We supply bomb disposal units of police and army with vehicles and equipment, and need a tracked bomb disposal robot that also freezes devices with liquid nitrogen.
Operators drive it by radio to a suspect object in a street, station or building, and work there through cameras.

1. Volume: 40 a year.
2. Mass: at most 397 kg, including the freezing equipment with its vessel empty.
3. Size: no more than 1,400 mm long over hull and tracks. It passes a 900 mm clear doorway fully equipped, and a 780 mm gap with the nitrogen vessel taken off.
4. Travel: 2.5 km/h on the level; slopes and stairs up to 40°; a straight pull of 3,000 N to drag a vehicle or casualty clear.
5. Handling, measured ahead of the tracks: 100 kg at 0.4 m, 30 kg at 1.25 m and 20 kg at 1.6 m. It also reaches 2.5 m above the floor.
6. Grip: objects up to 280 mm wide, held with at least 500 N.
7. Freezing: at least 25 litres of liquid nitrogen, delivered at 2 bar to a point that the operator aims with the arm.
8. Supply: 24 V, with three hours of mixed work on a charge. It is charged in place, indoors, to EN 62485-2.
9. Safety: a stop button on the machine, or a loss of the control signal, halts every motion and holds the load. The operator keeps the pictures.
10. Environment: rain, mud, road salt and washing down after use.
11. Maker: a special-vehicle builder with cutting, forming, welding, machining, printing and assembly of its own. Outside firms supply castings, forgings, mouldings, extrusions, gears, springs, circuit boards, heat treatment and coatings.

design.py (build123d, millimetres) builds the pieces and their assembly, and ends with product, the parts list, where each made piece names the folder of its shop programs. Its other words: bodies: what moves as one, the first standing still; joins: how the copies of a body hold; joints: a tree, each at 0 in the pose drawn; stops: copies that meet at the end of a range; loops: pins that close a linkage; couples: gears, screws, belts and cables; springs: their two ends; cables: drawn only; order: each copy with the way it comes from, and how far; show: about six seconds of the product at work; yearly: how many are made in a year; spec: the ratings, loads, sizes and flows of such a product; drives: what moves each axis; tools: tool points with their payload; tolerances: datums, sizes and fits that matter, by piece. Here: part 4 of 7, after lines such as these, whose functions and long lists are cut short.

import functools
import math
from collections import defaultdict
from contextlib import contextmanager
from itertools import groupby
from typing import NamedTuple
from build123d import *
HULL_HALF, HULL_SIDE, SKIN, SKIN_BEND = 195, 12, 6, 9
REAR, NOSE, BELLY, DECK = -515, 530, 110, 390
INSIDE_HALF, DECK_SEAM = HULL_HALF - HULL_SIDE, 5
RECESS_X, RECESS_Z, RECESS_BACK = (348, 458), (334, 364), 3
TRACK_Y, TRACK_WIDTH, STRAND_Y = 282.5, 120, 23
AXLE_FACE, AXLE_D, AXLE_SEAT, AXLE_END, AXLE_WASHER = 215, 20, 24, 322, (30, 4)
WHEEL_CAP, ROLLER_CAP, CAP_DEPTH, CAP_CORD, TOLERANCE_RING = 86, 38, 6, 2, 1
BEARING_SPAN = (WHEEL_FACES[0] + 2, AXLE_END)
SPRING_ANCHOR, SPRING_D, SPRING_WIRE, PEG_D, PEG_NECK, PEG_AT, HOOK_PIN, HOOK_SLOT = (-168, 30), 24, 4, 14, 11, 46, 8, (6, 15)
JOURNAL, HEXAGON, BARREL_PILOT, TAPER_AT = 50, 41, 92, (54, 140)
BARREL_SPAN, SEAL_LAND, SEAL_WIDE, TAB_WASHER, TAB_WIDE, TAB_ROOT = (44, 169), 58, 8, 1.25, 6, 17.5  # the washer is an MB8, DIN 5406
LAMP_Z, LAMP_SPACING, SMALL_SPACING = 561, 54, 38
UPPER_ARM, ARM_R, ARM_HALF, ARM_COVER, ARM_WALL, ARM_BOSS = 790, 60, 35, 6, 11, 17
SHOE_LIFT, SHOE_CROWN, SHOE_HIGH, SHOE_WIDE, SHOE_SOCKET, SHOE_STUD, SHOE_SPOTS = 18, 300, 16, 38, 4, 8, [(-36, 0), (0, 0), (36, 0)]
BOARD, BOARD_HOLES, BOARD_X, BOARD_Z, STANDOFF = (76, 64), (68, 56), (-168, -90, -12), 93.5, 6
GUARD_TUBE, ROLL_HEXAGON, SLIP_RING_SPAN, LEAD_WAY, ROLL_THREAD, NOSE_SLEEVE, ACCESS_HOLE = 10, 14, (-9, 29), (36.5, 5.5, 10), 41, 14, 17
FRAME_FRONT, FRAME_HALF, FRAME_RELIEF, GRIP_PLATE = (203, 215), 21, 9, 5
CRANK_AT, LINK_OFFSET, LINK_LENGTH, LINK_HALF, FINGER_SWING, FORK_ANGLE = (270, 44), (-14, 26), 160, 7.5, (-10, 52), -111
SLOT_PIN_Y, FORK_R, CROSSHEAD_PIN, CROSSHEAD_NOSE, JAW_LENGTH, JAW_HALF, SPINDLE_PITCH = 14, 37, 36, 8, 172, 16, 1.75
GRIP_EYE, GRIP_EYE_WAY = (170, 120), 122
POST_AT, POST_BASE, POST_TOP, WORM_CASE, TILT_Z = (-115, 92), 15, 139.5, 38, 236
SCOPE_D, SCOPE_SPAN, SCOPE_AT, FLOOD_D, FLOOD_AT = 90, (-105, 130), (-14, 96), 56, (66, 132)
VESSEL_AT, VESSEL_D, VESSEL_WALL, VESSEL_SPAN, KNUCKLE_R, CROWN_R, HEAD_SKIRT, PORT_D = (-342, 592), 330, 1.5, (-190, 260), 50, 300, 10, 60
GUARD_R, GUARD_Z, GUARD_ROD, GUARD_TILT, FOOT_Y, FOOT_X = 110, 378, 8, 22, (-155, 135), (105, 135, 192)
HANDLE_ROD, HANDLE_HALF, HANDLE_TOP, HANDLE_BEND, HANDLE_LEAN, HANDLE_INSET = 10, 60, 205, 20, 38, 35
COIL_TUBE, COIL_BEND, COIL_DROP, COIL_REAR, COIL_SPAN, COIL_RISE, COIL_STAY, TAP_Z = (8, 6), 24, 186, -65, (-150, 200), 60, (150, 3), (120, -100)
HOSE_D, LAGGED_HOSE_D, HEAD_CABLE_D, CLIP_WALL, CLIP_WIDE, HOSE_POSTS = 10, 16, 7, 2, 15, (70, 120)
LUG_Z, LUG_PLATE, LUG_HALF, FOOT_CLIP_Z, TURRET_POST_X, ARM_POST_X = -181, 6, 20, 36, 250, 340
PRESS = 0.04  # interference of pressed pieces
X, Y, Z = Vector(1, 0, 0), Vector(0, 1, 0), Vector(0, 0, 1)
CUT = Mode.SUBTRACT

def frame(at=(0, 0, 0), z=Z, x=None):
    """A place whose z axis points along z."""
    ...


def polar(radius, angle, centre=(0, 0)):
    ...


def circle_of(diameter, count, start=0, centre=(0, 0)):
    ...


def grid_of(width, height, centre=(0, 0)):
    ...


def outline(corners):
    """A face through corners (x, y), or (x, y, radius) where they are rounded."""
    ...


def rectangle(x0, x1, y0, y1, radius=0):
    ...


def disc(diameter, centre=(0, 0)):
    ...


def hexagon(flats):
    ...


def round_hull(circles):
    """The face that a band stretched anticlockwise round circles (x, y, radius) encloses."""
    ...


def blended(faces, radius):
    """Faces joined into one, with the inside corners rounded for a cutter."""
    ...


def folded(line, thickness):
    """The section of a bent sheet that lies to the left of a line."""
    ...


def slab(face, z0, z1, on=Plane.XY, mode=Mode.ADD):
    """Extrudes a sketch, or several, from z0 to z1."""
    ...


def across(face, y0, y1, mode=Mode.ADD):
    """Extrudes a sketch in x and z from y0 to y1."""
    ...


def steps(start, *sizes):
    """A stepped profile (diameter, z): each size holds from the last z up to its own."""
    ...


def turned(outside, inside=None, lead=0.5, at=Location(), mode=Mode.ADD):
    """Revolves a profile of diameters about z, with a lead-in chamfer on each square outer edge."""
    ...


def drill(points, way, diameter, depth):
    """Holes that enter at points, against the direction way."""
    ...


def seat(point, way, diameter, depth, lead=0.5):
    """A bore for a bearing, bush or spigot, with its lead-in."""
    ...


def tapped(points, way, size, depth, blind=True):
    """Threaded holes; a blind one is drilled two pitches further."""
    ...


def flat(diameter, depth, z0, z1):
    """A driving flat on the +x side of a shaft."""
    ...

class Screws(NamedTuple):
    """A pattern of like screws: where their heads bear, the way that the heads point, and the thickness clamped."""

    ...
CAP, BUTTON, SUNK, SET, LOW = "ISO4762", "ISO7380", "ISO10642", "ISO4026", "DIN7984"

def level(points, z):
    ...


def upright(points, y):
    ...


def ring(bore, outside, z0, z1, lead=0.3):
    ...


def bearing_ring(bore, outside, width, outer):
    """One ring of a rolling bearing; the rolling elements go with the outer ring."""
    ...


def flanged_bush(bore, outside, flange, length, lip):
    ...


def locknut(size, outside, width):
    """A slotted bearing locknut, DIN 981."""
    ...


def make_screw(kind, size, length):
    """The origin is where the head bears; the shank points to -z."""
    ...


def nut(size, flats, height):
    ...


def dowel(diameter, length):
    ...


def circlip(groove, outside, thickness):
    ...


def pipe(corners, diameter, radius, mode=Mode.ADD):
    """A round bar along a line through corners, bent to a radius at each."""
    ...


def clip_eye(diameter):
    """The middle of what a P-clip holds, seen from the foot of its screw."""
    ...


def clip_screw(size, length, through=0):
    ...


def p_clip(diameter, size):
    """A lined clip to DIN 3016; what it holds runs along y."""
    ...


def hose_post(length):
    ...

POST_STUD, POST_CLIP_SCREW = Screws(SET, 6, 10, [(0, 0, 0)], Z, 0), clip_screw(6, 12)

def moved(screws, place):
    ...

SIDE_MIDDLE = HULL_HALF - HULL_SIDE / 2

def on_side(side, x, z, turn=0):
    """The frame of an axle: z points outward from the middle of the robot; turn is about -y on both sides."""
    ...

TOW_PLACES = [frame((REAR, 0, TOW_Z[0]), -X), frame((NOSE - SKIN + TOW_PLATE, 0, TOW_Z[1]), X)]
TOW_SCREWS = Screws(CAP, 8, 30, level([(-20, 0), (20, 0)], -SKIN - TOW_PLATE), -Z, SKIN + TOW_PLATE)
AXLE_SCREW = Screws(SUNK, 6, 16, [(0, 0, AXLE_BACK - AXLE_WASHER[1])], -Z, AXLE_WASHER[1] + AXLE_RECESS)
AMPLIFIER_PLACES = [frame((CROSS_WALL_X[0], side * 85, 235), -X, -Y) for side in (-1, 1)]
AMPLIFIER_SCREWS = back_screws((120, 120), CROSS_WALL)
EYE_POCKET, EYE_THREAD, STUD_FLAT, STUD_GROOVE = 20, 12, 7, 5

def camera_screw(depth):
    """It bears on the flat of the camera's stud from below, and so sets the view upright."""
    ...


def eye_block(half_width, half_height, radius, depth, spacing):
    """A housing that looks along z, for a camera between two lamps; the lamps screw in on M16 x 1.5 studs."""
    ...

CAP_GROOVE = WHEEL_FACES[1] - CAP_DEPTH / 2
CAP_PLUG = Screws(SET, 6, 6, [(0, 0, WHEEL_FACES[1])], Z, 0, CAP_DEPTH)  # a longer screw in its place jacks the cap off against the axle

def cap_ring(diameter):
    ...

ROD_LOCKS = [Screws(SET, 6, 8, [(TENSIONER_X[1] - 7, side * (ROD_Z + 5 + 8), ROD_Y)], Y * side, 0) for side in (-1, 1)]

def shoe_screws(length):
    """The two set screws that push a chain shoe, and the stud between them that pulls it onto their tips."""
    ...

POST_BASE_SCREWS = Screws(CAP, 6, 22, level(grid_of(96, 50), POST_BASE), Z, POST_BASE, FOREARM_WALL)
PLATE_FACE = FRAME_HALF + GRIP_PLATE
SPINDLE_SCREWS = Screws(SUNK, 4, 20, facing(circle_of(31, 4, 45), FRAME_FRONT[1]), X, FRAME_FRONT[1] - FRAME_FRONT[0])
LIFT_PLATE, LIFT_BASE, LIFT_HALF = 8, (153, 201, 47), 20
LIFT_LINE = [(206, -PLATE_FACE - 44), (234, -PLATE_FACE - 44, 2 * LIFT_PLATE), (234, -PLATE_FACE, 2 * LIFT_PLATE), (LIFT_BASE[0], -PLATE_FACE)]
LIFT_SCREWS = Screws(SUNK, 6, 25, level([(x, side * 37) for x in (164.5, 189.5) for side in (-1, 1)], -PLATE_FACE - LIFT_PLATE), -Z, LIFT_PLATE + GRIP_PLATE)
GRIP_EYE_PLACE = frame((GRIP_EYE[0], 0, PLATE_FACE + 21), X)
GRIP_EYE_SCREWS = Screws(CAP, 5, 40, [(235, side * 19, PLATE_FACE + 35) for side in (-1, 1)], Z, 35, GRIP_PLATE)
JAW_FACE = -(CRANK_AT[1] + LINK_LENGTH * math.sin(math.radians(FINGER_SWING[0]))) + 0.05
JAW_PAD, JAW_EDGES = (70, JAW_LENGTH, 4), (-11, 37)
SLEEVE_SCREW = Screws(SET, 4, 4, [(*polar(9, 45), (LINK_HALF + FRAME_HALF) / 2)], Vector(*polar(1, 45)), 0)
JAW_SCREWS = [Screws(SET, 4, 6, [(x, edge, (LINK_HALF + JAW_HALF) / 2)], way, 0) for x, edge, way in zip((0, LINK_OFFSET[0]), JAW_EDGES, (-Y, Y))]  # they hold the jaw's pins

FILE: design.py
def make_lifting_hook():
    """It opens upward when the gripper hangs, and takes the sling of a load that is too heavy for the jaws."""
    start, end, half = LIFT_BASE
    with BuildPart() as part:
        across(folded(LIFT_LINE, LIFT_PLATE), -LIFT_HALF, LIFT_HALF)
        across(rectangle(start, end, -PLATE_FACE - LIFT_PLATE, -PLATE_FACE), -half, half)
        LIFT_SCREWS.clear()
    return part.part


def make_gripper_camera_housing():
    with BuildPart() as part:
        add(eye_block(60, 21, 20, GRIP_EYE[1], SMALL_SPACING))
        GRIP_EYE_SCREWS.seen_from(GRIP_EYE_PLACE).clear(sunk=7)
    return part.part


def make_grip_motor():
    """Spindle drive: thrust bearing, planetary gearhead, motor and encoder."""
    face = FRAME_FRONT[0]
    with BuildPart() as part:
        turned(steps(face - 80, (26, face - 72), (36, face - 38), (40, face), (19.95, face + 5)), steps(face - 80, (0, face - 16), (12.1, face + 5)), lead=0.8)
        SPINDLE_SCREWS.seen_from(frame(z=X)).tap()
    return part.part


SPINDLE_END = 268


def make_grip_spindle():
    with BuildPart() as part:
        turned(steps(FRAME_FRONT[0] - 15.9, (12, SPINDLE_END)), lead=1)
    return part.part


def make_crosshead():
    with BuildPart() as part:
        slab(rectangle(-CROSSHEAD_PIN, CROSSHEAD_NOSE, -22, 22, 3), -15, 15)
        across(outline([(16 - CROSSHEAD_PIN, -LINK_HALF - 0.3), (9, -LINK_HALF - 0.3), (9, LINK_HALF + 0.3), (16 - CROSSHEAD_PIN, LINK_HALF + 0.3)]), -22, 22, CUT)
        tapped([(-CROSSHEAD_PIN, 0, 0)], -X, 12, 16, blind=False)
        drill(level([(0, -SLOT_PIN_Y), (0, SLOT_PIN_Y)], 15), Z, 8, 30)
    return part.part


def make_finger_crank():
    """Its forked arm takes a pin of the crosshead."""
    with BuildPart() as part:
        slab(Rot(0, 0, FORK_ANGLE) * (rectangle(0, 40, -10.5, 10.5) & disc(2 * FORK_R)).face(), -LINK_HALF, LINK_HALF)
        slab(round_hull([(0, 0, 12), (LINK_LENGTH, 0, 10)]), -LINK_HALF, LINK_HALF)
        slab(Rot(0, 0, FORK_ANGLE) * rectangle(FORK_R - 12, FORK_R + 11, -4.05, 4.05, 4.05), -LINK_HALF, LINK_HALF, mode=CUT)
        drill(level([(0, 0), (LINK_LENGTH, 0)], LINK_HALF), Z, 10.03, 2 * LINK_HALF)
    return part.part


def make_finger_link():
    with BuildPart() as part:
        slab(rectangle(-10, LINK_LENGTH + 10, -10, 10, 10), -LINK_HALF, LINK_HALF)
        drill(level([(0, 0), (LINK_LENGTH, 0)], LINK_HALF), Z, 10.03, 2 * LINK_HALF)
    return part.part


def make_pivot_sleeve():
    """A thrust collar; its set screw keeps the pivot pin in the plates."""
    with BuildPart() as part:
        turned(steps(LINK_HALF + 0.2, (18, FRAME_HALF)), steps(LINK_HALF + 0.2, (10.1, FRAME_HALF)))
        tapped(SLEEVE_SCREW.points, SLEEVE_SCREW.way, SLEEVE_SCREW.size, 6, blind=False)
    return part.part


def make_jaw():
    back, (inner, outer) = JAW_FACE + JAW_PAD[2], JAW_EDGES
    with BuildPart() as part:
        slab(outline([(-11, inner, 8), (40, inner, 11), (52, back, 11), (JAW_LENGTH, back), (JAW_LENGTH, 4, 3), (80, 12, 30), (10, outer, 20), (-30, outer, 9)]), -JAW_HALF, JAW_HALF)
        across(rectangle(-50, 18, -LINK_HALF - 0.2, LINK_HALF + 0.2, 6.5), -20, 50, CUT)
        drill(level([(0, 0), LINK_OFFSET], JAW_HALF), Z, 10, 2 * JAW_HALF)
        for screws in JAW_SCREWS:
            tapped(screws.points, screws.way, screws.size, 8, blind=False)
    return part.part


def make_jaw_pad():
    start, end, thickness = JAW_PAD
    with BuildPart() as part:
        across(rectangle(start, end, -JAW_HALF, JAW_HALF, 3), JAW_FACE, JAW_FACE + thickness)
    return part.part


# ======================================================================== Overview camera: z up from the elbow housing

POST_SCREWS = Screws(SUNK, 5, 25, level(circle_of(46, 4, 45), 0), -Z, POST_BASE)
PAN_AT, WORM_SHAFT, BRACKET_PLATE = POST_TOP + 0.5, 22, 6
WORM_SCREWS = Screws(SUNK, 4, 12, level(grid_of(36, 26, (0, -9)), WORM_CASE + BRACKET_PLATE), Z, BRACKET_PLATE)
PAN_PLACE = Pos(0, 0, PAN_AT)
PAN_CLIP, PAN_CLIP_SCREW = frame((-clip_eye(HEAD_CABLE_D).X, 43, WORM_CASE / 2), Y), clip_screw(4, 10)
TILT_PLACE = frame((0, -WORM_CASE / 2, TILT_Z), Y)
BRACKET_LINE = [(-28, PAN_AT + WORM_CASE), (WORM_CASE / 2 + BRACKET_PLATE, PAN_AT + WORM_CASE, 2.5 * BRACKET_PLATE), (WORM_CASE / 2 + BRACKET_PLATE, TILT_Z + 30)]
PAN_SET_SCREW = Screws(SET, 8, 20, [(26.5, 0, POST_TOP - 11)], X, 0)
# In the cradle's frame z runs along the camera, x to the left and y up
CRADLE_LEG = -WORM_CASE / 2 - 0.5
CRADLE_SCREWS = [Screws(SET, 6, 8, [(CRADLE_LEG - 12, 0, 14.5)], Z, 0), Screws(SET, 6, 8, [(SCOPE_AT[0] - SCOPE_D / 2 - 8, SCOPE_AT[1], 0)], -X, 0), Screws(SET, 6, 8, [(FLOOD_AT[0] + FLOOD_D / 2 + 8, FLOOD_AT[1], 0)], X, 0)]
SCOPE_BORE, PLUG, PLUG_PLAY = SCOPE_D - 10, 20, 0.3
SCOPE_MOUTH, SCOPE_MOUTH_DEPTH, SCOPE_MOUTH_EDGE, SEAL_LEAD = 81.5, 10, 0.5, 2.5  # the O-ring's lead-in is to ISO 3601-2
SEAL_AT = (SCOPE_SPAN[0] + PLUG - 4.5, SCOPE_SPAN[1] - PLUG + 4.5)
PLUG_SCREWS = [[Screws(BUTTON, 4, 10, [X * side * SCOPE_D / 2 + Z * z], X * side, (SCOPE_D - SCOPE_MOUTH) / 2) for side in (-1, 1)] for z in (SCOPE_SPAN[0] + 7, SCOPE_SPAN[1] - 7)]
ZOOM_SCREWS = Screws(SUNK, 4, 16, level([(-20, 0), (20, 0)], SCOPE_SPAN[0] - 8), -Z, 8)
COWL_SCREWS = Screws(CAP, 4, 12, [(0, SCOPE_D / 2 + 7, SCOPE_SPAN[0] + z) for z in (26, 44)], Y, 7, 6)


def make_post_base():
    with BuildPart() as part:
        slab(rectangle(-60, 60, -42, 42, 6), 0, POST_BASE)
        drill([(0, 0, POST_BASE)], Z, 16, POST_BASE)
        POST_BASE_SCREWS.clear()
        POST_SCREWS.clear()
    return part.part


def make_camera_post():
    with BuildPart() as part:
        turned(steps(POST_BASE, (60, POST_TOP)), steps(POST_BASE, (16, POST_TOP)), lead=1)
        POST_SCREWS.tap()
        tapped([(30, 0, POST_TOP - 11)], X, 8, 24, blind=False)
        drill([(0, 30, 75)], Y, 12, 28)
    return part.part


def make_worm_motor():
    """A self-locking worm gearmotor; its shaft points to -z and its motor to -x."""
    with BuildPart() as part:
        slab(rectangle(-28, 28, -28, 43, 8), 0, WORM_CASE)
        turned(steps(28, (28, 40), (34, 122), (28, 135)), lead=1.5, at=frame((0, 28, WORM_CASE / 2), -X))
        drill([(0, 0, 0)], -Z, 16.1, 26)
        WORM_SCREWS.tap()
        moved(PAN_CLIP_SCREW, PAN_CLIP).tap()
    return part.part


def make_worm_motor_output():
    with BuildPart() as part:
        turned(steps(-WORM_SHAFT, (16, 25.9)))
        flat(16, 1.5, -WORM_SHAFT, -3)
    return part.part


def make_cable_clip():
    return p_clip(HEAD_CABLE_D, PAN_CLIP_SCREW.size)


def make_pan_bracket():
    with BuildPart() as part:
        slab(folded(BRACKET_LINE, BRACKET_PLATE), -28, 28, Plane.YZ)
        for place in (PAN_PLACE, TILT_PLACE):
            moved(WORM_SCREWS, place).clear()
    return part.part


def make_camera_cradle():
    with BuildPart() as part:
        slab(blended([round_hull([(*SCOPE_AT, SCOPE_D / 2 + 8), (*FLOOD_AT, FLOOD_D / 2 + 8)]), rectangle(CRADLE_LEG - 24, CRADLE_LEG, -16, SCOPE_AT[1], 4)], 6.5), -14.5, 14.5)
        for spot, diameter in ((SCOPE_AT, SCOPE_D + 0.2), (FLOOD_AT, FLOOD_D + 0.2)):
            drill(level([spot], 14.5), Z, diameter, 29)
        drill([(CRADLE_LEG, 0, 0)], X, 16, 24)
        for screws in CRADLE_SCREWS:
            tapped(screws.points, screws.way, 6, 10, blind=False)
    return part.part


def scope_mouth(end, inward, play=0):
    """A mouth of the camera tube, from its end inward: the O-ring passes the screw holes free, and a cone then leads it into the bore."""
    return [(d - play, end + inward * depth) for d, depth in ((SCOPE_MOUTH, 0), (SCOPE_MOUTH, SCOPE_MOUTH_DEPTH), (SCOPE_BORE, SCOPE_MOUTH_DEPTH + SEAL_LEAD))]


def make_camera_tube():
    rear, front = SCOPE_SPAN
    with BuildPart() as part:
        turned(steps(rear, (SCOPE_D, front)), scope_mouth(rear, 1) + scope_mouth(front, -1)[::-1], lead=0)
        for end, way in ((rear, -Z), (front, Z)):
            seat((0, 0, end), way, SCOPE_MOUTH, SCOPE_MOUTH_DEPTH, SCOPE_MOUTH_EDGE)
        for screws in sum(PLUG_SCREWS, []):
            screws._replace(grip=7).clear()
        COWL_SCREWS.tap()
    return part.part


def sealed_plug(end, inward, seal_at):
    """The profile of a plug in the camera tube, from its shoulder inward, with the groove for its O-ring."""
    land, half_groove = SCOPE_BORE - PLUG_PLAY, inward * 0.675 * CAP_CORD
    return scope_mouth(end, inward, PLUG_PLAY) + [(land, seal_at - half_groove)] + steps(seal_at - half_groove, (SCOPE_BORE - 1.6 * CAP_CORD, seal_at + half_groove), (land, end + inward * PLUG))


def make_camera_back():
    end = SCOPE_SPAN[0]
    with BuildPart() as part:
        turned(steps(end - 8, (SCOPE_D, end)) + sealed_plug(end, 1, SEAL_AT[0]), steps(end - 8, (0, end), (66, end + PLUG)), lead=0.4)
        drill([(0, 0, end)], Z, 12, 8)  # M12 x 1.5
        ZOOM_SCREWS.clear()
        for screws in PLUG_SCREWS[0]:
            screws._replace(through=9).tap()
    return part.part


def make_camera_bezel():
    end = SCOPE_SPAN[1]
    with BuildPart() as part:
        turned(sealed_plug(end, -1, SEAL_AT[1])[::-1] + steps(end, (SCOPE_D, end + 12)), steps(end - PLUG, (62, end + 3), (72, end + 12)), lead=0.4)
        for screws in PLUG_SCREWS[1]:
            screws._replace(through=11).tap()
    return part.part


def make_camera_window():
    with BuildPart() as part:
        slab(disc(71), SCOPE_SPAN[1] + 3, SCOPE_SPAN[1] + 7)
    return part.part


def make_zoom_camera():
    end = SCOPE_SPAN[0]
    with BuildPart() as part:
        slab(rectangle(-25, 25, -20, 20, 4), end, end + 110)
        turned(steps(end + 110, (44, end + 200), (54, SCOPE_SPAN[1] - 20)), lead=1)
        ZOOM_SCREWS.tap()
    return part.part


def make_floodlight():
    with BuildPart() as part:
        turned([(40, -30), *steps(-22, (FLOOD_D, 70), (FLOOD_D + 8, 115))], steps(-30, (0, 112), (FLOOD_D, 115)), lead=1)
    return part.part


def make_camera_cowl():
    end, top = SCOPE_SPAN[0], SCOPE_D / 2
    with BuildPart() as part:
        slab(outline([(top - 22, end - 6, 3), (top + 22, end - 34, 4), (top + 54, end + 18, 4), (top + 8, end + 56, 3), (top - 22, end + 56, 3)]), -28, 28, Plane.YZ)
        drill([(0, 0, end + 60)], Z, SCOPE_D, 120)
        drill(COWL_SCREWS.below(-60), Y, 8, 60)
        COWL_SCREWS._replace(grip=9).clear()
    return part.part


# ======================================================================== Freezing system: z along the vessel, to the right

VESSEL_PLACE = on_side(-1, *VESSEL_AT)
VESSEL_R = VESSEL_D / 2
CROWN_ANGLE = math.degrees(math.asin((VESSEL_R - KNUCKLE_R) / (CROWN_R - KNUCKLE_R)))
CROWN_CENTRE = HEAD_SKIRT - (CROWN_R - KNUCKLE_R) * math.cos(math.radians(CROWN_ANGLE))
FOOT_PLACES, TOE_PLACES = ([Pos(VESSEL_AT[0], y, DECK) * Rot(0, 0, turn) for y in FOOT_Y] for turn in (0, 180))
FOOT_SCREWS = Screws(CAP, 6, 10, [(FOOT_X[2] - 14, y, 4) for y in (-10, 10)], Z, 4, SKIN)  # ahead of the shell, where a straight driver reaches them
CLEAT_SCREWS = Screws(CAP, 6, 22, [(FOOT_X[1] + x, 0, 16) for x in (10, 26)], Z, 16, SKIN)
FOOT_ANGLE = 50  # from straight down, where a foot meets the shell
VALVE_SPOTS = circle_of(110, 4, 45)  # vent, draw, fill, and the regulator of the pressure-building coil
RELIEF_SPOTS = circle_of(110, 4)[:2]


def crown_height(radius, wall=0.0):
    return CROWN_CENTRE + math.sqrt((CROWN_R - wall) ** 2 - radius**2)


def head_profile(wall, port):
    """Skirt, knuckle and crown of a dished end, so far under its outside."""
    knuckle = [polar(KNUCKLE_R - wall, a, (VESSEL_R - KNUCKLE_R, HEAD_SKIRT)) for a in (0, 45 - CROWN_ANGLE / 2, 90 - CROWN_ANGLE)]
    crown = [knuckle[2], *((r, crown_height(r, wall)) for r in ((knuckle[2][0] + port / 2) / 2, port / 2))]
    return [Edge.make_line((VESSEL_R - wall, 0), knuckle[0]), Edge.make_three_point_arc(*knuckle), Edge.make_three_point_arc(*crown)]


def dished_head(port):
    rims = [Edge.make_line((VESSEL_R, 0), (VESSEL_R - VESSEL_WALL, 0)), Edge.make_line(*((port / 2, crown_height(port / 2, w)) for w in (0, VESSEL_WALL)))]
    with BuildPart() as part:
        revolve(Plane.XZ * Face(Wire([*head_profile(0, port), *head_profile(VESSEL_WALL, port), *rims])), Axis.Z)
    return part.part


def make_vessel_head():
    return dished_head(PORT_D)


def make_manifold_head():
    """It passes over the manifold once the bottle's seams are welded and tested, and is welded to its rim from outside."""
    return dished_head(MANIFOLD_PORT)


def make_vessel_shell():
    with BuildPart() as part:
        turned(steps(VESSEL_SPAN[0], (VESSEL_D, VESSEL_SPAN[1])), steps(VESSEL_SPAN[0], (VESSEL_D - 2 * VESSEL_WALL, VESSEL_SPAN[1])), lead=0)
        drill([(0, -VESSEL_R, TAP_Z[1])], -Y, TAP_HOLE, 2 * VESSEL_WALL)
    return part.part


PORT_Z = crown_height(PORT_D / 2)
MANIFOLD_D, MANIFOLD_BACK, MANIFOLD_FACE, GALLERY, NECK_D, SOCKET_DEPTH, BOTTLE_STUB = 150, 75, 103, 15, 45, 5, 20
VENT_AT, DIP_AT, LIQUID_FORK, PIPE_D = (55, 0), (-55, 0), (-15, 0), 9
MANIFOLD_PORT, TAP_HOLE = MANIFOLD_D + 0.3, COIL_TUBE[0] + 0.2
MANIFOLD_POST = Pos(*polar(62, -18), MANIFOLD_FACE) * Rot(0, 0, 24)
TUBE_SEAT = MANIFOLD_FACE - GALLERY + 4


def gallery(port):
    """The mouth of the cross drilling that passes under a port, and its depth; the rear ports lead to the dip tube, the others to the vent tube."""
    source = Vector(*(LIQUID_FORK if port[0] < LIQUID_FORK[0] else (0, 0)))
    way = (Vector(*port) - source).normalized()
    depth = math.sqrt((MANIFOLD_D / 2) ** 2 - source.cross(way).length ** 2) - source.dot(way)
    return frame(source + way * depth + Z * (MANIFOLD_FACE - GALLERY), way), depth


GALLERIES = [gallery(port) for port in (*VALVE_SPOTS, *RELIEF_SPOTS, DIP_AT)]


def manifold_blank():
    with BuildPart() as part:
        turned(steps(MANIFOLD_BACK, (MANIFOLD_D, MANIFOLD_FACE)), steps(MANIFOLD_BACK, (NECK_D, MANIFOLD_BACK + SOCKET_DEPTH), (0, MANIFOLD_FACE)))
    return part.part


def make_manifold():
    """Plugged cross drillings make two separate passages: one for gas, with gauge, relief valve and burst disc, and one for liquid. Vent tube, dip tube and neck each have a socket of their own in its back."""
    ports = level([*VALVE_SPOTS, *RELIEF_SPOTS, (0, 0)], MANIFOLD_FACE)
    with BuildPart() as part:
        add(manifold_blank())
        drill(ports, Z, 16, 11)  # M16 x 1.5
        drill(ports, Z, 14.5, 14)
        moved(POST_STUD, MANIFOLD_POST).tap()
        for spot in (VENT_AT, DIP_AT):
            turned([(PIPE_D, MANIFOLD_BACK), (PIPE_D, TUBE_SEAT), (0.2, TUBE_SEAT + 2.65)], lead=0, at=Pos(*spot), mode=CUT)
        for mouth, depth in GALLERIES:
            slab(disc(8), -10.5, 2, Plane(mouth), CUT)
            turned([(0.2, -depth - 2), (6.8, -depth), (6.8, 0)], lead=0, at=mouth, mode=CUT)
    return part.part


def make_gallery_plug():
    return make_screw(SET, 8, 8)


PLUG_FACE = PORT_Z + 8
PLUG_CLIP, PLUG_CLIP_SCREW = Rot(0, 0, -HANDLE_LEAN) * Pos(22, 0, PLUG_FACE), clip_screw(6, 8)


def make_vacuum_plug():
    """Its socket carries the bottle's far end, which slides there as it cools; its port takes the jacket's valve."""
    with BuildPart() as part:
        turned(steps(PORT_Z - 16, (PORT_D - 0.3, PORT_Z), (68, PLUG_FACE)), steps(PORT_Z - 16, (BOTTLE_STUB, PORT_Z - 2), (0, PLUG_FACE)))
        drill([(0, 0, PLUG_FACE)], Z, 16, 10)  # M16 x 1.5
        moved(PLUG_CLIP_SCREW, PLUG_CLIP).tap()
    return part.part


def port_fitting(flats, height, bore):
    """A fitting on an M16 x 1.5 stud, shut as it stands."""
    with BuildPart() as part:
        turned(steps(-8, (16, 0), (flats - 1, height)))
        slab(hexagon(flats), 0, 7)
        drill([(0, 0, -8)], -Z, bore, 12)
    return part.part


def make_jacket_valve():
    """The jacket is pumped out through it; its plug, held by the vacuum alone, lifts off if the bottle leaks."""
    return port_fitting(24, 16, 11)


def make_relief_valve():
    return port_fitting(19, 30, 7)


def make_burst_disc():
    return port_fitting(19, 14, 7)


WELL_FLOOR, PIPE_BEND, PIPE_REACH, TAP_RUN, TAP_COLLAR, ELBOW_SOCKET = 130, 100, 131, 152, (24, 2), (6, 12)


def make_inner_bottle():
    """It hangs on a long, thin neck in a well, and on a tubular stub whose cross hole leads to the jacket's valve. Vent and dip tube run beside the neck, in wells of their own, to its top and its bottom.
    A third tube falls from its bottom through the shell, where its collar backs the weld, and feeds the pressure-building coil down to the last litre."""
    start, end, neck_end, stub_end = VESSEL_SPAN[0] - 25, VESSEL_SPAN[1] + 20, VESSEL_SPAN[1] + MANIFOLD_BACK + SOCKET_DEPTH, VESSEL_SPAN[0] - PORT_Z + 5
    tubes = [([(x, 0, neck_end), (x, 0, PIPE_BEND), (0, up * PIPE_REACH, PIPE_BEND)], PIPE_D - 0.1, PIPE_D - 2, 2 * PIPE_D) for (x, _), up in ((VENT_AT, 1), (DIP_AT, -1))]
    tap = [(0, -137.5, TAP_Z[0]), *((0, -TAP_RUN, z) for z in TAP_Z), (0, ELBOW_SOCKET[0] - COIL_DROP, TAP_Z[1])]
    with BuildPart() as part:
        turned([(0, start), (280, start, 60), (280, end, 60), (54, end), (54, WELL_FLOOR), (0, WELL_FLOOR)],
               [(0, start + 2), (276, start + 2, 58), (276, end - 2, 58), (58, end - 2), (58, WELL_FLOOR - 4), (0, WELL_FLOOR - 4)], lead=0)
        turned(steps(WELL_FLOOR, (NECK_D - 0.1, neck_end)), steps(WELL_FLOOR, (NECK_D - 2, neck_end)), lead=0)
        turned(steps(stub_end, (BOTTLE_STUB - 0.2, start)), steps(stub_end, (BOTTLE_STUB - 3, start)), lead=0)
        drill([(NECK_D, 0, z) for z in (stub_end + 24, neck_end - 30)], X, 8, NECK_D)
        slab([disc(PIPE_D + 11, spot) for spot in (VENT_AT, DIP_AT)], WELL_FLOOR - 4, end)
        drill(level([VENT_AT, DIP_AT], end), Z, PIPE_D + 8, end - WELL_FLOOR)
        add((frame((0, -VESSEL_R, TAP_Z[1]), Y) * Solid.make_cylinder(TAP_COLLAR[0] / 2, VESSEL_WALL + TAP_COLLAR[1])) & (Pos(0, 0, start) * Solid.make_cylinder(VESSEL_R - VESSEL_WALL, end - start)))
        for corners, outside, bore, radius in (*tubes, (tap, *COIL_TUBE, 10)):
            pipe(corners, outside, radius)
            pipe(corners, bore, radius, CUT)
    return part.part


REGULATOR_INLET, COIL_END = 32, VESSEL_SPAN[1] + MANIFOLD_FACE + 13
COIL_FRONT, COIL_TOP = VALVE_SPOTS[3][0], VALVE_SPOTS[3][1] - REGULATOR_INLET
COIL_LINE = [*upright([(0, TAP_Z[1] + ELBOW_SOCKET[0]), (0, COIL_SPAN[1]), (COIL_REAR, COIL_SPAN[1]), (COIL_REAR, COIL_SPAN[0]), (COIL_FRONT, COIL_SPAN[0]), (COIL_FRONT, COIL_END - COIL_RISE)], -COIL_DROP),
             (COIL_FRONT, COIL_RISE - COIL_DROP, COIL_END), (COIL_FRONT, COIL_TOP, COIL_END)]


def make_pressure_coil():
    """Liquid falls into it, boils, and returns through the regulator to the gas over the liquid. No valve lies on its liquid side, so the bottle's relief valve and burst disc always guard it."""
    with BuildPart() as part:
        pipe(COIL_LINE, COIL_TUBE[0], COIL_BEND)
        pipe(COIL_LINE, COIL_TUBE[1], COIL_BEND, CUT)
    return part.part


def make_weld_elbow():
    floor, mouth = ELBOW_SOCKET
    with BuildPart() as part:
        slab(outline([(-7, -7, 7), (mouth, -7), (mouth, 7), (7, 7), (7, mouth), (-7, mouth)]), -7, 7, Plane.YZ)
        for way in (Y, Z):
            drill([way * mouth], way, COIL_TUBE[0] + 0.1, mouth - floor)
            drill([way * mouth], way, COIL_TUBE[1], mouth + 2)
    return part.part


def make_coil_stay():
    half = COIL_TUBE[0] / 2 + 0.1
    with BuildPart() as part:
        slab(rectangle(COIL_REAR - 12, COIL_FRONT + 12, -COIL_DROP - half, 0, 3), 0, COIL_STAY[1])
        slab(disc(VESSEL_D), 0, COIL_STAY[1], mode=CUT)
        slab([rectangle(x - half, x + half, -COIL_DROP - 4 * half, half - COIL_DROP, half) for x in (COIL_REAR, 0, COIL_FRONT)], 0, COIL_STAY[1], mode=CUT)
    return part.part


def make_pressure_regulator():
    """Its one seat shuts at 2 bar, or when its knob is screwed back."""
    with BuildPart() as part:
        turned(steps(-8, (16, 0), (26, 24), (36, 32), (16, 44), (26, 52)), lead=1)
        turned(steps(0, (14, 30), (17, 44)), at=frame((0, 0, 13), X))
        drill([(0, 0, -8)], -Z, 7, 24)
        drill([(44, 0, 13)], X, COIL_TUBE[1], 44)
        drill([(44, 0, 13)], X, COIL_TUBE[0], 44 - REGULATOR_INLET)
    return part.part


def make_vessel_valve():
    with BuildPart() as part:
        turned(steps(-8, (16, 0), (26, 24), (10, 32), (38, 39)), lead=1)
        turned(steps(0, (14, 30), (20, 44)), at=frame((0, 0, 13), X))
        drill([(0, 0, -8)], -Z, 7, 24)
        drill([(44, 0, 13)], X, 6, 44)
    return part.part


def make_pressure_gauge():
    with BuildPart() as part:
        turned(steps(-8, (16, 0), (24, 12), (50, 34)), lead=1)
    return part.part


def make_guard_ring():
    with BuildPart() as part:
        Torus(GUARD_R, GUARD_ROD / 2)
    return part.part


HANDLE_FOOT = Vector(HANDLE_HALF, HANDLE_TOP).normalized() * VESSEL_R  # its legs stand square on the shell
HANDLE_LINE = level([(-HANDLE_FOOT.X, HANDLE_FOOT.Y), (-HANDLE_HALF, HANDLE_TOP), (HANDLE_HALF, HANDLE_TOP), (HANDLE_FOOT.X, HANDLE_FOOT.Y)], 0)


def make_vessel_handle():
    with BuildPart() as part:
        pipe(HANDLE_LINE, HANDLE_ROD, HANDLE_BEND)
    return part.part


STAY_FOOT, STAY_MITRE = VESSEL_SPAN[1] + crown_height(GUARD_R), math.degrees(math.asin(GUARD_R / CROWN_R))
STAY_TOP = GUARD_Z - GUARD_ROD / 2 / math.cos(math.radians(GUARD_TILT))


def guard_stay(side):
    """A rod from the crown to the tilted ring, mitred to both."""
    with BuildPart() as part:
        slab(disc(GUARD_ROD), STAY_FOOT - GUARD_ROD, GUARD_Z)
        split(bisect_by=Plane.XY.offset(STAY_FOOT).rotated((0, side * STAY_MITRE, 0)), keep=Keep.TOP)
        split(bisect_by=Plane.XY.offset(STAY_TOP).rotated((GUARD_TILT, 0, 0)), keep=Keep.BOTTOM)
    return part.part


def make_front_guard_stay():
    return guard_stay(1)


def make_rear_guard_stay():
    return guard_stay(-1)


FOOT_TOUCH = polar(VESSEL_R, FOOT_ANGLE - 90, (0, VESSEL_AT[1] - DECK))
FOOT_RUN = polar(1, FOOT_ANGLE)
FOOT_LEG = [(FOOT_TOUCH[0] + 22 * FOOT_RUN[0], FOOT_TOUCH[1] + 22 * FOOT_RUN[1]), (FOOT_X[0], FOOT_TOUCH[1] + (FOOT_X[0] - FOOT_TOUCH[0]) * FOOT_RUN[1] / FOOT_RUN[0], 9), (FOOT_X[0], 0, 9)]
TOE_LINE, FOOT_LINE = ([*FOOT_LEG, (x, 0)] for x in FOOT_X[1:])

FOOT_CLIP, FOOT_CLIP_SCREW = frame((FOOT_X[0] + 4, 0, FOOT_CLIP_Z), X, Z), clip_screw(6, 8, 4)
UNION_AT = (FOOT_CLIP.position.X + clip_eye(LAGGED_HOSE_D).Z, DECK + FOOT_CLIP_Z + clip_eye(LAGGED_HOSE_D).X - VESSEL_AT[1])  # in line with the feet's clips
LUG_R = math.hypot(*UNION_AT)
LUG_PLACES = [Pos(0, 0, LUG_Z) * Rot(0, 0, angle) for angle in (math.degrees(math.atan2(*UNION_AT[::-1])), 90 + HANDLE_LEAN)]
LUG_SEAT = frame((LUG_R, 0, 0), -Z, Y)


def make_vessel_foot():
    with BuildPart() as part:
        across(folded(FOOT_LINE, 4), -20, 20)
        FOOT_SCREWS.clear()
        moved(FOOT_CLIP_SCREW, FOOT_CLIP).tap()
    return part.part


def make_vessel_toe():
    """A rear foot: it slides under a cleat, so that four screws free the vessel."""
    with BuildPart() as part:
        across(folded(TOE_LINE, 4), -20, 20)
    return part.part


def make_toe_cleat():
    x, high = FOOT_X[1], CLEAT_SCREWS.grip
    with BuildPart() as part:
        across(outline([(x + 1, 0), (x + 35, 0), (x + 35, high, 3), (x - 14, high, 3), (x - 14, 6), (x - 9, 4.2), (x + 1, 4.2)]), -10, 10)
        CLEAT_SCREWS.clear()
    return part.part


def hose_lug(hole):
    with BuildPart() as part:
        slab(rectangle(0, LUG_R + LUG_HALF, -LUG_HALF, LUG_HALF, LUG_HALF), 0, LUG_PLATE)
        slab([disc(VESSEL_D), disc(hole, (LUG_R, 0))], 0, LUG_PLATE, mode=CUT)
    return part.part


def make_union_lug():
    return hose_lug(20)  # M20 x 1.5


def make_post_lug():
    return hose_lug(POST_STUD.size)


def make_hose_union():
    """A bulkhead union, M20 x 1.5; its poppet shuts if the hose to the lance tears."""
    with BuildPart() as part:
        turned(steps(-28, (LAGGED_HOSE_D, -14), (20, 0), (21, 16), (14, 26)), steps(-28, (7, 26)))
        slab(Face(hexagon(24).outer_wire(), [disc(20).outer_wire()]), 0, 7)
    return part.part


def make_hose_clip():
    return p_clip(HOSE_D, 6)


def make_large_hose_clip():
    return p_clip(LAGGED_HOSE_D, 6)


def make_hose_post():
    return hose_post(HOSE_POSTS[0])


def make_long_hose_post():
    return hose_post(HOSE_POSTS[1])


# ======================================================================== Bearings, bushes, nuts and pins

BEARINGS = {"6204": (20, 47, 14), "6804": (20, 32, 7), "6208": (40, 80, 18), "32010": (50, 80, 20), "6010": (50, 80, 16), "6201": (12, 32, 10), "6006": (30, 55, 13)}


def make_bearing(code, outer):
    return bearing_ring(*BEARINGS[code], outer)


def make_shaft_seal():
    return ring(50, 80, 0, 8)


def make_barrel_seal():
    """Its two lips are drawn free, 0.6 under the land that they run on."""
    lip, clear = SEAL_LAND - 0.6, SEAL_LAND + 2
    with BuildPart() as part:
        turned(steps(0, (80, SEAL_WIDE)), [(d, SEAL_WIDE * k / 4) for k, d in enumerate((clear, lip, clear, lip, clear))], 0.3)
    return part.part


def make_tab_washer():
    """Its inner tab lies in the shaft's groove, and one outer tab is bent into a slot of the nut."""
    with BuildPart() as part:
        slab([disc(50), *(Rot(0, 0, 360 * k / 13) * rectangle(24, 31 if k else 28, -2.8, 2.8) for k in range(13))], 0, TAB_WASHER)
        slab((disc(40.1) - rectangle(TAB_ROOT, 25, 0.1 - TAB_WIDE / 2, TAB_WIDE / 2 - 0.1)).face(), 0, TAB_WASHER, mode=CUT)
        slab(rectangle(28 - TAB_WASHER, 28, -2.8, 2.8), TAB_WASHER, 4.5)
    return part.part


def make_locknut():
    return locknut(40, 58, 9)


def make_roll_locknut():
    return locknut(30, 45, 7)


def make_rod_nut():
    with BuildPart() as part:
        add(nut(10, 16, 8.4))
        turned([(15, 8.4), (12.8, 11.4)], steps(8.4, (10, 11.4)), lead=0)
    return part.part


def make_lock_screw():
    return make_screw(*ROD_LOCKS[0][:3])


def make_gear_nut():
    return nut(10, 16, 5)


def make_tension_nut():
    return nut(8, 13, 6.8)


def make_nut_cap():
    with BuildPart() as part:
        turned([(17.5, 0), (16.5, 22, 3)], steps(0, (9, 20), (0, 22)))
        slab(hexagon(13 - PRESS), 0, 7, mode=CUT)
    return part.part


def make_elbow_circlip():
    return circlip(37.5, 48, 1.75)


def make_panel_nut():
    return nut(20, 24, 5)


def make_cable_bush():
    return flanged_bush(7.5, 12.06, 16, 6, 1.5)


def make_camera_circlip():
    return circlip(15.2, 20, 1)


def make_insert():
    return ring(4, 5, -8, 0, lead=0)


def make_pinion_bush():
    return flanged_bush(20, 23, 30, 12, 1.5)


def make_pilot_bush():
    return flanged_bush(30, 34, 46, 12, 2)


def make_shoulder_bush():
    return flanged_bush(50, 55, 60, ARM_COVER, 2)


def make_elbow_bush():
    return flanged_bush(35, 39, 47, ARM_COVER, 2)


def make_angle_ring():
    return ring(JOURNAL + 0.08, 66, 0, 10)


def make_slip_ring_stator():
    return ring(36.1, 54.9, *SLIP_RING_SPAN)


def make_slip_ring_rotor():
    return ring(25.06, 36, *SLIP_RING_SPAN)


def make_pivot_pin():
    return dowel(10, 50)


def make_jaw_pin():
    return dowel(10, 32)


def make_hook_pin():
    return ring(HOOK_PIN - 3, HOOK_PIN + PRESS, 0, 14)


def make_stop_pin():
    return ring(6, 10 + PRESS, 0, 2 * PLATE_FACE - 2)


def make_roller_pin():
    return dowel(10.01, 100)


def make_needle_bearing():
    return ring(10.05, 14 + PRESS, -12, 0)


def make_camera_gland():
    with BuildPart() as part:
        turned([*steps(-8, (12, 5.5), (16.7, 17)), (12, 22)], steps(-8, (6.6, 22)))
        slab(Face(hexagon(15).outer_wire(), [disc(12).outer_wire()]), 0, 3.5)
    return part.part


def make_camera_seal():
    return cap_ring(SCOPE_BORE)


def make_sprocket_dowel():
    """A bought gear's pin holes can't be reamed with their mates: here and in the wrist, slotted pins give by the error in pitch."""
    return ring(5, 8 + PRESS, 0, 30)


def make_wrist_dowel():
    return ring(5, 8 + PRESS, 0, 24)


def make_head_dowel():
    return ring(3.6, 6 + PRESS, 0, 16)


def make_flange_dowel():
    return dowel(8.01, 24)


def make_case_dowel():
    return dowel(8.01, 60)


def make_cover_dowel():
    return dowel(6.01, 16)


def make_slot_pin():
    """As long as the gap between the gripper's plates allows, so that it can't work out."""
    return dowel(8.01, 40)


# ======================================================================== Where each copy goes, in the order of assembly

PLACES, BODIES, JOINS, JOINTS, COUPLES, DRIVES, SPRINGS, STOPS, LOOPS = defaultdict(list), {"hull": []}, [], [], [], [], [], [], []
BENCHES, SCREW_SIZES, HERE = [[]], {}, Location()


def point_of(place, at=(0, 0, 0)):
    return [round(v, 3) for v in (place * Pos(at)).position]


def way_of(place, way=Z):
    return [round(v, 6) for v in (place * Pos(way)).position - place.position]


def copy_of(name, place, body):
    PLACES[name].append(place)
    BODIES.setdefault(body, []).append(f"{name}-{len(PLACES[name])}")
    return BODIES[body][-1]


def step(copies, way, travel):
    BENCHES[-1].append({"put": copies, "from": way, "travel": travel} if BENCHES[-1] else {"put": copies})
    return copies


def fit(name, place, body, way=Z, travel=120, on=None, by="press"):
    """Adds a copy that comes from the direction way, in its own frame, and may be joined to another."""
    copy = step([copy_of(name, place, body)], way_of(place, way), travel)[0]
    JOINS.extend([copy, other, by] for other in ([on] if isinstance(on, str) else on or []))
    return copy


def fit_unit(parts, place, way=Z, travel=120):
    """The parts (name, body) of one bought unit go in together."""
    return step([copy_of(name, place * (turn[0] if turn else HERE), body) for name, body, *turn in parts], way_of(place, way), travel)


def fit_bearing(code, place, shaft_body, housing_body, way=Z, shaft=None, housing=None):
    inner, outer = fit_unit([(f"Bearing {code} inner ring", shaft_body), (f"Bearing {code} outer ring", housing_body)], place, way)
    JOINS.extend([a, b, "press"] for a, b in ((inner, shaft), (outer, housing)) if b)
    return inner, outer


def screw_in(screws, place, body):
    name = f"{dict(zip((CAP, BUTTON, SUNK, SET), ('Cap', 'Button', 'Countersunk', 'Set')))[screws.kind]} screw M{screws.size}x{screws.length}"
    SCREW_SIZES[name] = screws[:3]
    return step([copy_of(name, place * frame(p, screws.way), body) for p in screws.points], way_of(place, screws.way), screws.length + 10)


def lay_in(copies, how="wound"):
    BENCHES[-1].append({"put": copies, "in_place": how})
    return copies[0]


@contextmanager
def bench(name, way=None, travel=300, **how):
    """What is built aside and then goes in as one."""
    BENCHES.append([])
    yield
    steps_aside = BENCHES.pop()
    BENCHES[-1].append({"group": name, "steps": steps_aside})
    BENCHES[-1].append({"put": [f"@{name}"], **(how or {"from": list(way), "travel": travel})})


def joint(name, on, place, axis=Z, moves=None, kind="hinge", **more):
    JOINTS.append({"name": name, "type": kind, "on": on, "moves": moves or name, "at": point_of(place), "axis": way_of(place, axis), **more})
    return name


def drive(name, motor, rated, peak, speed, brake=True, **more):
    DRIVES.append({"joint": name, "by": motor, "rated": rated, "peak": peak, "speed": speed, "brake": brake, **more})


def fit_board(name, place, holes, body):
    for spot in grid_of(*holes):
        fit("Standoff", place * Pos(*spot), body, travel=20)
    fit(name, place * Pos(0, 0, STANDOFF), body, travel=30)
    screw_in(Screws(CAP, 3, 6, level(grid_of(*holes), STANDOFF + 1.6), Z, 1.6), place, body)


def fit_eyes(place, depth, spacing, body):
    for x, name in ((-spacing, "Lamp"), (0, "Camera"), (spacing, "Lamp")):
        fit(name, place * Pos(x, 0, depth - EYE_POCKET), body, travel=50)
    screw_in(camera_screw(depth), place, body)


def fit_through_panel(name, place, thickness, body):
    fit(name, place, body, travel=30)
    fit("Panel nut", place * Pos(0, 0, -thickness - 5), body, -Z, 15)


def fit_screwed(name, place, screws, body):
    fit(name, place, body)
    screw_in(screws, place, body)


def fit_dowels(name, place, spots, way, body, on):
    """Dowels that are driven in against the direction way, until they are flush with their spots."""
    for spot in spots:
        fit(name, place * frame(spot, -way), body, -Z, 80, on=on)


def fit_shoe_screws(place, length, back, body):
    """The set screws that lift and hold a chain shoe; gives their nuts' places and copies."""
    for screws in shoe_screws(length):
        screw_in(screws, place, body)
    seats = [place * frame(spot, -Z) for spot in level(SHOE_SPOTS, back)]
    return [(seat_place, fit("Tension nut", seat_place, body, travel=30)) for seat_place in seats]


def build_hull():
    belly = fit("Belly", HERE, "hull")
    sides = [fit("Hull side", Pos(0, y, 0), "hull", Y * side, on=belly, by="weld") for side, y in ((-1, 0), (1, 2 * SIDE_MIDDLE))]  # MIG fillet welds
    for name in ("Rear cross wall", "Front cross wall"):
        fit(name, HERE, "hull", travel=300, on=[belly, *sides], by="weld")
    for side, wall in zip((-1, 1), sides):
        fit("Recess back", Pos(0, side * (INSIDE_HALF - RECESS_BACK / 2), 0), "hull", Y * -side, 30, on=wall, by="weld")
    fit("Tow plate", TOW_PLACES[0], "hull", -Z, 30)
    fit("Nose rib", TOW_PLACES[1], "hull", on=belly, by="weld")
    for place in TOW_PLACES:
        fit("Tow eye", place, "hull")
        screw_in(TOW_SCREWS, place, "hull")
    for place in AMPLIFIER_PLACES:
        fit("Track amplifier", place, "hull", travel=40)
        screw_in(AMPLIFIER_SCREWS, place, "hull")


def fit_axle(place, carrier, body):
    axle = fit("Wheel axle", place, body, on=carrier)
    fit("Axle washer", place, body, -Z, 20)
    screw_in(AXLE_SCREW, place, body)
    return axle


def fit_wheel(name, place, axle, carrier_body, small=False):
    """A twin wheel on its stub axle; gives the wheel's copy. It takes its rings and inner bearing on the bench; a sleeve through its bore then presses that bearing's inner ring onto the axle."""
    code, width, kind = ("6804", 7, "Roller") if small else ("6204", 14, "Wheel")
    seats = [place * Pos(0, 0, z) for z in (BEARING_SPAN[0], AXLE_END - width)]
    with bench(name, way_of(place), 140):
        wheel = fit("Return roller" if small else "Road wheel", place, name)
        liners = [fit(f"{kind} tolerance ring", spot, name, way, 50, on=wheel) for spot, way in zip(seats, (-Z, Z))]
        fit_bearing(code, seats[0], carrier_body, name, -Z, axle, liners[0])
    fit_bearing(code, seats[1], carrier_body, name, Z, axle, liners[1])
    fit("Circlip", place * Pos(0, 0, AXLE_END), carrier_body, travel=30, on=axle, by="snap")
    with bench(f"{name} cap", way_of(place), 20):
        fit(f"{kind} cap", place, name, on=wheel)
        fit(f"{kind} cap ring", place * Pos(0, 0, CAP_GROOVE), name, -Z, 10)
        screw_in(CAP_PLUG, place, name)
    joint(name, carrier_body, Pos(*point_of(place, (0, 0, TRACK_Y))), Y)
    return name, wheel
